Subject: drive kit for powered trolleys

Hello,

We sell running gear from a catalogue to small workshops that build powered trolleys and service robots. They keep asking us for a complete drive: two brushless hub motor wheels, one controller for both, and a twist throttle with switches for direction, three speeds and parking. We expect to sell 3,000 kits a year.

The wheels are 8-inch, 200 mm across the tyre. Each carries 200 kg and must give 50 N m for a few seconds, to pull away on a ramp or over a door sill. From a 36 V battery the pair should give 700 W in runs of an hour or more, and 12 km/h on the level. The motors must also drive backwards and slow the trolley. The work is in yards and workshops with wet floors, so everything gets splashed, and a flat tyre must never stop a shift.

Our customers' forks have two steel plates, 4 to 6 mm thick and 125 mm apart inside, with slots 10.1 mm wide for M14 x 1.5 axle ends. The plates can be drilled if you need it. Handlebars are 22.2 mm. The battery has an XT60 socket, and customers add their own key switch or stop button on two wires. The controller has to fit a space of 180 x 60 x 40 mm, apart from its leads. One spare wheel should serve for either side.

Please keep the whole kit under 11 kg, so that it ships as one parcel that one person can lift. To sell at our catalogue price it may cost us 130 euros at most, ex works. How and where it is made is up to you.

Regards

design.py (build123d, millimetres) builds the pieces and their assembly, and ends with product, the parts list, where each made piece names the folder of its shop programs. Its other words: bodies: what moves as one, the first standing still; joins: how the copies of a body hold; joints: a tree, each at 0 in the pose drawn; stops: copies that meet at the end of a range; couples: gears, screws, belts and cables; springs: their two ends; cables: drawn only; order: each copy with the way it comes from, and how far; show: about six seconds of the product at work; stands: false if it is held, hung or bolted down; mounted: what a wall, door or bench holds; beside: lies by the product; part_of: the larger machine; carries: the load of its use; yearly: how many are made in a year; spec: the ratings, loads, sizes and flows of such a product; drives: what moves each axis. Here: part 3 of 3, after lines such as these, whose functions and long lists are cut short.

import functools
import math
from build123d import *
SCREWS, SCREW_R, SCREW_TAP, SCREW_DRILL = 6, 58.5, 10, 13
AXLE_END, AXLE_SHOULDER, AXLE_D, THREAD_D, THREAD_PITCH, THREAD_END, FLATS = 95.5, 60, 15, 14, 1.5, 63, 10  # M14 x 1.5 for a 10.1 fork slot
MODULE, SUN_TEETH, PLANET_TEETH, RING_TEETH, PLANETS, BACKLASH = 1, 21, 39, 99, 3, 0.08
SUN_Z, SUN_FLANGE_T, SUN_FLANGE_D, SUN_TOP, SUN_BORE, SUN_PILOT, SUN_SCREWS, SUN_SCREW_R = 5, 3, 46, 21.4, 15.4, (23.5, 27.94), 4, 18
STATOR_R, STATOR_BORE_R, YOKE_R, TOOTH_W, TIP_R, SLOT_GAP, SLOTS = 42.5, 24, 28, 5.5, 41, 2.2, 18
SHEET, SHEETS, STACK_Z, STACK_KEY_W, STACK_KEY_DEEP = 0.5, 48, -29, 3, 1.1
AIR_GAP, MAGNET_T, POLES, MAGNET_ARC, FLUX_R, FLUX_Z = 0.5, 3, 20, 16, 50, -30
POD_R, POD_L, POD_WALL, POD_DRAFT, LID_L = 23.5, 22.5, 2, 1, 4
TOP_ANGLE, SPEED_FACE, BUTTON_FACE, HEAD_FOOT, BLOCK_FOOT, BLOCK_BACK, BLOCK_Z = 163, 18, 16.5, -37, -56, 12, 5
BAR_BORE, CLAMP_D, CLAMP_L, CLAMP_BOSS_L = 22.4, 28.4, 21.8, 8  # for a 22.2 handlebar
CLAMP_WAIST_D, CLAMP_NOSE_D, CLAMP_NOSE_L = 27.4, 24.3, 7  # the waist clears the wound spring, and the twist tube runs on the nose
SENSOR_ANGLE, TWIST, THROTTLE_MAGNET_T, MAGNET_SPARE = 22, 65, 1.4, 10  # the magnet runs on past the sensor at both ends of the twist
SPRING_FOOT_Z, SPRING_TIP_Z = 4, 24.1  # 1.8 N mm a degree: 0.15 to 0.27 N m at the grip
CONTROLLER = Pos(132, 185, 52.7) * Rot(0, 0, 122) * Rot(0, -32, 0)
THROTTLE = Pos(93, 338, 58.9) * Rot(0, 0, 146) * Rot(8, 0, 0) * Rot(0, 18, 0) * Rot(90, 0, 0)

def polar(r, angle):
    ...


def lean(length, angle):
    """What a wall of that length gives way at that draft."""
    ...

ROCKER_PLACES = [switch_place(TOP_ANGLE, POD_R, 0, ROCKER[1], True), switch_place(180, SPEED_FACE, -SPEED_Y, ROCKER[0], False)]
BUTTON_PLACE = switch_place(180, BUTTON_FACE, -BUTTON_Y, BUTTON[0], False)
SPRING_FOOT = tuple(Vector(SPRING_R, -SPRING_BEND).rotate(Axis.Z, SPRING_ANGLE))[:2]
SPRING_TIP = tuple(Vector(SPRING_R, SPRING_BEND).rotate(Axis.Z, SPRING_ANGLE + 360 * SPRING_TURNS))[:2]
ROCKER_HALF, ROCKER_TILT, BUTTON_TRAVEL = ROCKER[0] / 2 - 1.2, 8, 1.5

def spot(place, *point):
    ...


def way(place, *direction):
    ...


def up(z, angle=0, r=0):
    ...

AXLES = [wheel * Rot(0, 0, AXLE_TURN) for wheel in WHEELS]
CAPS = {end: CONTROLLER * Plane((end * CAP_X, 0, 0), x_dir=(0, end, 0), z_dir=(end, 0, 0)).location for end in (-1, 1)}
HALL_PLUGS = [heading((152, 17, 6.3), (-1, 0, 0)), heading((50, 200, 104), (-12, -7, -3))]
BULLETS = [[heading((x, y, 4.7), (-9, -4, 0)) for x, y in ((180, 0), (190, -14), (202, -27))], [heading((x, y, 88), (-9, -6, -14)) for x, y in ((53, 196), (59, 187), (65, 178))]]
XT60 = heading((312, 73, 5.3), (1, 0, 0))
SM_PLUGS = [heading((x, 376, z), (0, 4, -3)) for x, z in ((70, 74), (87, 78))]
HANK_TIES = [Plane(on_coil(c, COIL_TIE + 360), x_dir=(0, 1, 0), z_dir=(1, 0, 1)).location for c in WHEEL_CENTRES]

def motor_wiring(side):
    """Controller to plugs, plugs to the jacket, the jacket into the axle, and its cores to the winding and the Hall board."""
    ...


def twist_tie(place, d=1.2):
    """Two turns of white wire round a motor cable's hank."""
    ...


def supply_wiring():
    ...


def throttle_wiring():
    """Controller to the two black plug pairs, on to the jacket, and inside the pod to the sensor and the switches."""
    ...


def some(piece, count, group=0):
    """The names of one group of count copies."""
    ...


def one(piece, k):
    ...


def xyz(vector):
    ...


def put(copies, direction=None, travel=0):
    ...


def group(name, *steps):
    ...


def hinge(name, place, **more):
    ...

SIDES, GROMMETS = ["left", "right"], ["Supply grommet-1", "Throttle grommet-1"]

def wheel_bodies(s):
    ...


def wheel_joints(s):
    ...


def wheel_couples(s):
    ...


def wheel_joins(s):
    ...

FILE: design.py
def wheel_order(s):
    front, back, side, name = way(AXLES[s], 0, 0, 1), way(AXLES[s], 0, 0, -1), way(AXLES[s], 1, 0, 0), SIDES[s]
    planets, ends = range(PLANETS * s, PLANETS * s + PLANETS), ((2 * s, front), (2 * s + 1, back))
    sheets, bearing = some("Lamination", SHEETS, s), lambda kind, k: [one(f"{kind} bearing outer", k), one(f"{kind} bearing inner", k)]
    return [
        group(f"{name} pack", put(sheets[0]), *[put(sheet, front, 2) for sheet in sheets[1:]]),  # these steps are strokes of the die
        group(f"{name} stator", put(one("Stator hub", s)), put(f"@{name} pack", front, 30), put(one("Insulator", s), front, 15), put(one("Board insulator", s), back, 15),
              put(some("Slot liner", SLOTS, s), front, 35), {"put": [one("Winding", s)], "in_place": "wound"},
              put([*some("Hall sensor", 3, s), one("Thermistor", s)], back, 15), put(one("Hall board", s), back, 15)),
        group(f"{name} rotor", put(one("Rotor cup", s)), put(one("Flux ring", s), back, 30), put(some("Magnet", POLES, s), back, 30), *[put(bearing("Rotor", k), front, 25) for k in (2 * s, 2 * s + 1)]),
        *[group(f"planet {k + 1}", put(one("Planet", k)), put(bearing("Planet", k), front, 15)) for k in planets],
        group(f"{name} carrier", put(one("Carrier", s)), put(some("Planet pin", PLANETS, s), back, 15), *[put(f"@planet {k + 1}", back, 20) for k in planets], put(some("Pin circlip", PLANETS, s), back, 10)),
        group(f"{name} tyre", put(one("Tyre base", s)), put(one("Tyre", s), front, 50)),
        group(f"{name} rim", put(one("Shell", s)), put(f"@{name} tyre", front, 70), put(one("Grease shield", s), front, 30), put(one("Ring gear", s), front, 30), put(some("Ring screw", SCREWS, s), front, 35)),
        *[group(f"cover {k + 1}", put(one("Cover", k)), put(bearing("Wheel", k), -out, 25)) for k, out in ends],
        group(f"{name} wheel", put(one("Axle", s)), put(one("Slot sleeve", s), side, 10), put(one("Axle boot", s), back, 10), put(one("Stator key", s), -side, 10), put(f"@{name} stator", front, 135),
              {"put": [one("Lead tie", s)], "in_place": "tied"}, {"put": [one("Cable potting", s)], "in_place": "poured"}, put(f"@{name} rotor", front, 130), put(one("Axle circlip", 2 * s), front, 95),
              put(one("Sun gear", s), front, 95), put(some("Sun screw", SUN_SCREWS, s), front, 30), put(one("Axle circlip", 2 * s + 1), front, 75),
              put(one("Carrier key", 2 * s), side, 10), put(one("Carrier key", 2 * s + 1), -side, 10), put(f"@{name} rim", front, 130),
              put(f"@cover {2 * s + 2}", back, 70), put(some("Cover screw", SCREWS, 2 * s + 1), back, 25), put(f"@{name} carrier", front, 90), put(one("Shim", s), front, 65),
              put(f"@cover {2 * s + 1}", front, 70), put(some("Cover screw", SCREWS, 2 * s), front, 25),
              *[put(one(piece, k), out, 60) for k, out in ends for piece in ("Lip seal", "Axle washer", "Tab washer", "Spring washer", "Axle nut")])]


def controller_order():
    top, far = way(CONTROLLER, 0, 0, 1), way(CONTROLLER, 1, 0, 0)
    return [group("power stage", put("Heat bar-1"), put("Thermal pad-1", top, 10), put(some("Board spacer", 3), top, 10), put("Controller board-1", top, 10), put(some("Board screw", 3), top, 15)),
            *[group(f"cap {k + 1}", put(one("End cap", k)), put(GROMMETS[k], far * -end, 15), put(one("Cap gasket", k), far * -end, 10)) for k, end in enumerate(CAPS)],
            group("controller", put("Case-1"), put("@power stage", far, 150), put(some("Bar screw", 2), -top, 15),
                  *[step for k, end in enumerate(CAPS) for step in (put(f"@cap {k + 1}", far * end, 15), put(some("Cap screw", 4, k), far * end, 15))])]


def throttle_order():
    out = way(THROTTLE, 0, 0, 1)
    along_wall = lambda angle: way(THROTTLE, *polar(lean(1, POD_DRAFT), angle), 1)
    return [group("twist tube", put("Twist tube-1"), put("Throttle magnet-1", -out, 15)),
            group("throttle", put("Pod-1"), put("Clamp ring-1", out, 35), put("Clamp screw-1", way(THROTTLE, 1, 0, 0), 20), put("Cable boot-1", -out, 10), put("Cord grip-1", out, 30), put("Throttle sensor-1", out, 15),
                  *[put(pair, along_wall(angle), 30) for pair, angle in ((["Rocker switch-1", "Rocker-1"], TOP_ANGLE), (["Rocker switch-2", "Rocker-2"], 180), (["Button switch-1", "Button-1"], 180))],
                  # The tube goes on SPRING_SET short of its rest, takes the spring's leg, and is wound forward and held until the lid's stop is behind it; drawn as wound
                  put("Return spring-1", out, 35),
                  put("@twist tube", out, 15), put("Pod lid-1", out, 115), put("Pod lip-1", out, 115), put(some("Pod screw", 3), out, 15), put("Grip-1", out, 110))]


def harness_order():
    above = Vector(0, 0, 1)
    pairs = [("Hall", HALL_PLUGS), ("Bullet", BULLETS[0] + BULLETS[1]), ("Signal", SM_PLUGS[:1]), ("Throttle", SM_PLUGS[1:])]
    return [*[step for kind, places in pairs for k, place in enumerate(places) for step in (put(one(f"{kind} socket", k), Vector(0, -1, 0.6).normalized() if kind in ("Hall", "Bullet") else above, 60), put(one(f"{kind} plug", k), way(place, 0, 0, 1), 13))],
            *[put(one("Bullet sleeve", k), way(place, 0, 0, 1), 12) for k, place in enumerate(BULLETS[0] + BULLETS[1])],
            put("Battery plug-1", above, 30), put(some("Shrink sleeve", 2), way(XT60, 0, 0, -1), 10), put("Battery boot-1", way(XT60, 0, 0, -1), 45), put(["Key socket-1", "Learn socket-1", "Learn plug-1"], above, 30), {"put": some("Loom tie", 2) + ["Throttle tie-1"], "in_place": "tied"}]


def made(folder, material, finish, **more):
    return {"folder": folder, "material": material, "finish": finish, **more}


def bought(name, material, finish, grams=None, **more):
    return {"bought": name, "material": material, "finish": finish, **({"grams": grams} if grams else {}), **more}


WHITE, BLACK = "#ecebe6 plastic", "#232323 plastic"
ROCKER_SWITCH, PUSH_SWITCH = "splash-proof low-profile handlebar rocker switch 19 x 13, 12 V 1 A, three positions with detents", "splash-proof low-profile handlebar push switch 12 x 8.5, 12 V 1 A, with return spring"
BEARING_C3 = "ball bearing 6902-2Z/C3, 15 x 28 x 7"  # both of its rings are pressed, which takes up the wider clearance
stub_threads = [{"male": True, "d": THREAD_D, "pitch": THREAD_PITCH, "from": [0, 0, end * THREAD_END], "to": [0, 0, end * AXLE_END]} for end in (-1, 1)]

product = {
    "name": "Dual 8-inch geared hub motor wheel kit",
    "yearly": 3000,
    "pieces": {
        "Tyre": made("tyre", "rubber NR", "#3a3a40 rubber"),
        "Tyre base": made("tyre_base", "rubber NR", "black rubber"),
        "Shell": made("shell", "aluminium A380", "aluminium"),
        "Cover": made("cover", "aluminium A380", "aluminium"),
        "Axle": made("axle", "alloy steel 42CrMo4", "blackened steel", threads=stub_threads),
        "Axle washer": made("axle_washer", "steel C45", "brass"),
        "Tab washer": made("tab_washer", "steel DC01", "brass"),
        "Ring gear": made("ring_gear", "sintered steel", "steel"),
        "Grease shield": made("grease_shield", "galvanised steel DX51D", "zinc steel"),
        "Planet": made("planet", "sintered steel", "steel"),
        "Planet pin": made("planet_pin", "bolt steel 23MnB4", "steel"),
        "Carrier": made("carrier", "sintered steel", "steel"),
        "Sun gear": made("sun_gear", "case-hardening steel 16MnCr5", "steel"),
        "Rotor cup": made("rotor_cup", "aluminium A380", "aluminium"),
        "Flux ring": made("flux_ring", "mild steel S235", "zinc steel"),
        "Stator hub": made("stator_hub", "aluminium A380", "aluminium"),
        "Lamination": made("lamination", "electrical steel M400-50A", "steel"),
        "Insulator": made("insulator", "PA6-GF30", WHITE),
        "Board insulator": made("board_insulator", "PA6-GF30", WHITE),
        "Slot liner": made("slot_liner", "PET", WHITE, flexible=True),  # PET stands for class F polyester laminate, DMD
        "Hall board": made("hall_board", "FR4", "green plastic"),
        "Case": made("case", "aluminium 6063-T6", "aluminium"),
        "End cap": made("end_cap", "ABS V0", BLACK),
        "Cap gasket": made("cap_gasket", "rubber EPDM", "black rubber"),
        "Supply grommet": made("supply_grommet", "rubber EPDM", "black rubber"),
        "Throttle grommet": made("throttle_grommet", "rubber EPDM", "black rubber"),
        "Heat bar": made("heat_bar", "aluminium 6063-T6", "aluminium"),
        "Thermal pad": made("thermal_pad", "silicone", "grey plastic"),
        "Controller board": made("controller_board", "FR4", "green plastic"),
        "Pod": made("pod", "ABS", BLACK),
        "Pod lid": made("pod_lid", "ABS", BLACK),  # bedded in liquid sealant, as are the switches
        "Pod lip": bought("soft lip ring 28 x 32 x 1, 40 Shore A", "rubber NBR", "black rubber", 0.1, flexible=True),
        "Clamp ring": made("clamp_ring", "aluminium 6061-T6", "aluminium"),
        "Twist tube": made("twist_tube", "PA6", BLACK),
        "Grip": made("grip", "TPE", "black rubber"),
        "Return spring": made("return_spring", "spring steel", "steel", flexible=True),
        "Winding": bought("enamelled copper wire 9 x 0.5, class H: 18 coils of 9 turns in star, motor winding 36 V 350 W", "copper", "copper", 210),  # wound in place, and drawn as one solid
        "Magnet": bought("NdFeB N38SH arc magnet R46 x R43 x 24, 16 degrees", "NdFeB", "chrome", 6.7),
        "Hall sensor": bought("Hall latch SS41F, 5 V", "epoxy", BLACK, 0.1),
        "Thermistor": bought("glass bead NTC thermistor 10k, 250 C", "glass", BLACK, 0.02),  # the varnish beds it between two coils
        "Wheel bearing outer": {"bought": "BEARING 6202"}, "Wheel bearing inner": {"bought": "BEARING 6202"},
        "Rotor bearing outer": bought(BEARING_C3, "steel", "steel"), "Rotor bearing inner": bought(BEARING_C3, "steel", "steel"),
        "Planet bearing outer": {"bought": "BEARING 608"}, "Planet bearing inner": {"bought": "BEARING 608"},
        "Lip seal": bought("radial shaft seal 15 x 26 x 4", "rubber NBR", "#38221f plastic", 3),  # drawn as fitted: free, its jacket is larger and its lip smaller
        "Axle boot": bought("strain relief grommet for 6.5 mm cable", "rubber", "black rubber", 0.4),
        "Slot sleeve": bought("silicone grommet sleeve 8 x 0.4, pressed oval", "silicone", "grey plastic", 0.1),
        "Cable potting": bought("silicone potting compound, 200 C", "silicone", WHITE, 0.7),
        "Lead tie": bought("heat-stabilised cable tie 2.5 x 60", "PA6", WHITE, 0.2, flexible=True),
        # Every screw in the wheel is set with thread locker, and the covers with liquid sealant
        "Cover screw": {"bought": "ISO4762 M4x12", "finish": "stainless steel"},
        "Ring screw": {"bought": "ISO4762 M3x20"},  # class 12.9 at 1.9 N m: the six hold 165 N m by friction
        "Sun screw": {"bought": "ISO10642 M3x8"},
        "Axle nut": {"bought": "ISO4032 M14x1.5", "material": "steel", "finish": "brass"},
        "Spring washer": bought("split lock washer DIN 127 B, 14.2 x 24 x 3, yellow zinc", "spring steel", "brass", 6.6),
        "Axle circlip": bought("circlip DIN 471, 15 x 1", "spring steel", "blackened steel", 0.7, flexible=True),
        "Pin circlip": bought("circlip DIN 471, 8 x 0.8", "spring steel", "blackened steel", 0.2, flexible=True),
        "Carrier key": bought("parallel key DIN 6885 B, 5 x 5 x 12, hardened", "steel C45", "steel", 2.4),
        "Stator key": bought("parallel key DIN 6885 A, 5 x 5 x 10", "steel C45", "steel", 1.8),
        "Shim": bought("shim ring DIN 988, 15 x 21 x 0.5", "steel", "steel", 0.7),
        "Cap screw": {"bought": "TAPPING 2.9x9.5"},
        "Board screw": {"bought": "ISO7045 M3x8"},
        "Board spacer": bought("shim ring DIN 988, 3 x 6 x 1", "steel", "steel", 0.2),
        "Bar screw": {"bought": "ISO7045 M3x8"},  # set with thread sealant
        "Pod screw": {"bought": "TAPPING 2.2x9.5", "finish": "blackened steel"},
        "Clamp screw": {"bought": "ISO4026 M3x8"},
        "Throttle magnet": bought("bonded NdFeB arc magnet for throttles, R19.3 x R17.9 x 5, 85 degrees, magnetised through its thickness in an even ramp from north to south", "NdFeB", "steel", 1.2),
        "Throttle sensor": bought("linear Hall sensor DRV5055A3, 5 V", "epoxy", BLACK, 0.1),  # its marked face looks at the magnet, whose north end lies there at rest
        "Rocker switch": bought(ROCKER_SWITCH, "PA6", BLACK, 2.5), "Rocker": bought(ROCKER_SWITCH, "PA6", "#303030 plastic", 0.8),
        "Button switch": bought(PUSH_SWITCH, "PA6", BLACK, 1.2), "Button": bought(PUSH_SWITCH, "PA6", "#303030 plastic", 0.4),

        "Cable boot": bought("strain relief boot for 5 mm cable", "rubber", "black rubber", 0.4),
        "Cord grip": bought("crimp ring for 5 mm cable, 7.3 x 3", "brass", "brass", 0.6),
        # The signal plugs have a seal between their halves, and silicone fills their backs
        "Hall socket": bought("sealed 6-way signal connector, shrouded half", "PA6", WHITE, 4),
        "Hall plug": bought("sealed 6-way signal connector, plug half", "PA6", WHITE, 4),
        "Bullet socket": bought("5.5 mm bullet socket, 60 A and 100 A peak, in a green sleeve", "brass", "#6fdc3c plastic", 2),
        "Bullet plug": bought("5.5 mm bullet plug, 60 A and 100 A peak", "brass", "brass", 2),
        "Bullet sleeve": bought("soft boot for a 5.5 mm bullet pair", "silicone", "black rubber", 0.4),
        "Signal socket": bought("sealed 3-way signal connector, shrouded half", "PA6", BLACK, 1.3),
        "Signal plug": bought("sealed 3-way signal connector, plug half", "PA6", BLACK, 1.3),
        "Throttle socket": bought("sealed 4-way signal connector, shrouded half", "PA6", BLACK, 1.6),
        "Throttle plug": bought("sealed 4-way signal connector, plug half", "PA6", BLACK, 1.6),
        "Learn socket": bought("1-way connector, shrouded half", "PA6", BLACK, 0.5),  # parted after use, both halves get a rubber cap from the kit
        "Learn plug": bought("1-way connector, plug half", "PA6", BLACK, 0.4),
        "Battery plug": bought("XT60 plug, 60 A", "PA6", "#f0c040 plastic", 3.5),
        "Shrink sleeve": bought("heat-shrink sleeve 5 x 16", "rubber", "black rubber", 0.2),
        "Battery boot": bought("rubber boot for an XT60 pair", "rubber", "black rubber", 2.4),
        "Key socket": bought("sealed 2-way connector for the key switch or stop button", "PA6", WHITE, 2),  # its other half lies in the kit
        "Loom tie": bought("cable tie 2.5 x 60", "PA6", WHITE, 0.2, flexible=True),
        "Throttle tie": bought("cable tie 2.5 x 80", "PA6", WHITE, 0.2, flexible=True),
    },
    "bodies": {"frame": [], **wheel_bodies(0), **wheel_bodies(1), "throttle": ["Twist tube-1", "Grip-1", "Throttle magnet-1"], "direction": ["Rocker-1"], "speed": ["Rocker-2"], "park": ["Button-1"]},
    "joins": [*wheel_joins(0), *wheel_joins(1), *[[GROMMETS[k], one("End cap", k), "press"] for k in range(2)],
              ["Clamp ring-1", "Pod-1", "press"], ["Pod lip-1", "Pod lid-1", "glue"], ["Cable boot-1", "Pod-1", "press"], ["Throttle sensor-1", "Pod-1", "glue"], ["Throttle magnet-1", "Twist tube-1", "glue"], ["Grip-1", "Twist tube-1", "press"],
              *[[one(f"{kind} plug", k), one(f"{kind} socket", k), "press"] for kind, count in (("Hall", 2), ("Bullet", 6), ("Signal", 1), ("Throttle", 1)) for k in range(count)],
              # The battery plug's sleeves are shrunk on by heat; the boots are stretched on
              *[[sleeve, "Battery plug-1", "crimp"] for sleeve in some("Shrink sleeve", 2)], ["Battery boot-1", "Battery plug-1", "press"], *[[one("Bullet sleeve", k), one("Bullet plug", k), "press"] for k in range(6)]],
    # The twist tube's far end runs on the buyer's handlebar, which is not drawn
    "joints": [*wheel_joints(0), *wheel_joints(1), hinge("throttle", THROTTLE * up(CLAMP_L + CLAMP_NOSE_L / 2), range=[0, TWIST]),
               *[hinge(name, THROTTLE * place * Rot(90, 0, 0), range=[-ROCKER_TILT, ROCKER_TILT], holds_by=[one("Rocker switch", k), one("Rocker", k)]) for k, (name, place) in enumerate(zip(("direction", "speed"), ROCKER_PLACES))],
               hinge("park", THROTTLE * BUTTON_PLACE, type="slide", range=[-BUTTON_TRAVEL, 0], holds_by=["Button switch-1", "Button-1"])],
    "stops": [{"joint": "throttle", "at": at, "between": ["Twist tube-1", stop]} for at, stop in ((0, "Pod lid-1"), (TWIST, "Pod-1"))],
    "couples": [*wheel_couples(0), *wheel_couples(1)],
    "springs": [{"copy": "Return spring-1", "from": ["frame", xyz(spot(THROTTLE, *SPRING_FOOT, SPRING_FOOT_Z))], "to": ["throttle", xyz(spot(THROTTLE, *SPRING_TIP, SPRING_TIP_Z))]}],
    # The winding gives 0.17 N m an ampere and has 0.085 ohm; cable, leads and bridge add 0.03. Through 99 / 21, at 95%, 18.4 A make 14 N m at the wheel.
    # 66 A, for three seconds from rest, make 50: they take 500 W, 14 A from the battery, and warm the winding by 14 K and the cable by 10.
    # At 14 N m and 240 rpm the warm copper loses 40 W, iron and gears 24. In still air the winding would settle near 155 C; from 130 C at its thermistor the controller turns the current down.
    # 350 W are 14 N m up to 240 rpm and 9 N m at the top speed of 370 rpm, 14 km/h: "rated" and "speed" are not reached together
    # Under 200 kg the pair's rated 280 N leave 1 m/s2 for speeding up. There is no holding brake: the windings brake only while the key is on.
    "drives": [{"joint": f"{side} wheel", "by": [one("Winding", s), one("Flux ring", s)], "rated": 14, "peak": 50, "speed": 2220} for s, side in enumerate(SIDES)],
    # Rails: battery 36 V (24 to 48), 30 A, from the XT60 through the 40 A fuse F1 to both bridges, their 1080 uF and a suppressor; 12 V, 0.2 A, from U9 behind the key line; 5 V, 0.1 A, from U10; 3.3 V, 0.06 A, from U11.
    # Left motor: bridge Q1-Q6, drivers U1-U3, leg shunts with two-way amplifiers U12-U14, 15 A from the battery, by the near end's three phase leads, bullets and motor cable.
    # Its three Hall latches (5 V) and its thermistor reach U7's filtered inputs by the near white plug.
    # Right motor: bridge Q7-Q12, drivers U4-U6, amplifiers U15-U17, by the far end's leads and white plug in the same way.
    # Both brake through their windings, held to 66 A by the leg shunts. Should the battery drop out and the rail pass 57 V, the low transistors short the windings, which brakes with 40 N m at most.
    # Throttle sensor (5 V, U7's analogue input), direction, speed and park switches (U7's inputs): the throttle cable and two black plug pairs, three-way for the sensor and four-way for the switches, so that they can't be swapped.
    # The two green wires end in a plug pair that is mated once, for phase learning, and then stays parted, as drawn.
    # Key switch or stop button: the white two-way socket, behind the 1 A fuse F2. It feeds U9, so opening it takes the gate drive from both bridges.
    "cables": [*motor_wiring(0), *motor_wiring(1), *supply_wiring(), *throttle_wiring(), *map(twist_tie, HANK_TIES)],
    # Wires have no steps: the motor cable is drawn through the axle and soldered before the rotor goes on, the leads through the grommets before the caps, and plugs are fitted last
    "order": [*wheel_order(0), *wheel_order(1), *controller_order(), *throttle_order(), put("@left wheel"),
              *[put(f"@{name}", Vector(0, 0, 1), 220) for name in ("right wheel", "controller", "throttle")], *harness_order()],
    "show": [{"move": {"throttle": 30, "left wheel": -90, "right wheel": -90}, "seconds": 1},
             {"move": {"throttle": TWIST, "speed": ROCKER_TILT, "left wheel": -720, "right wheel": -720}, "seconds": 2, "steady": True},
             {"move": {"throttle": 0, "left wheel": -810, "right wheel": -810}, "seconds": 1},
             {"move": {"direction": -ROCKER_TILT}, "seconds": 0.4},
             {"move": {"throttle": 30, "left wheel": -630, "right wheel": -630}, "seconds": 1.2},
             {"move": {"throttle": 0, "park": -BUTTON_TRAVEL}, "seconds": 0.5}],
    "carries": [{"on": [one("Tyre", s)], "newtons": 1960, "way": [0, 0, 1]} for s in range(2)],
    "stands": False, "part_of": "electric trolley", "mounted": ["Axle-1", "Axle-2"], "beside": ["Case-1", "Pod-1"],
    "spec": {"grams": 9600, "volts": 36, "watts": 700, "mates": [[one("Axle", s), "M14x1.5"] for s in range(2)], "loads": [{"joint": f"{side} wheel", "newton_metres": 50} for side in SIDES]},
}
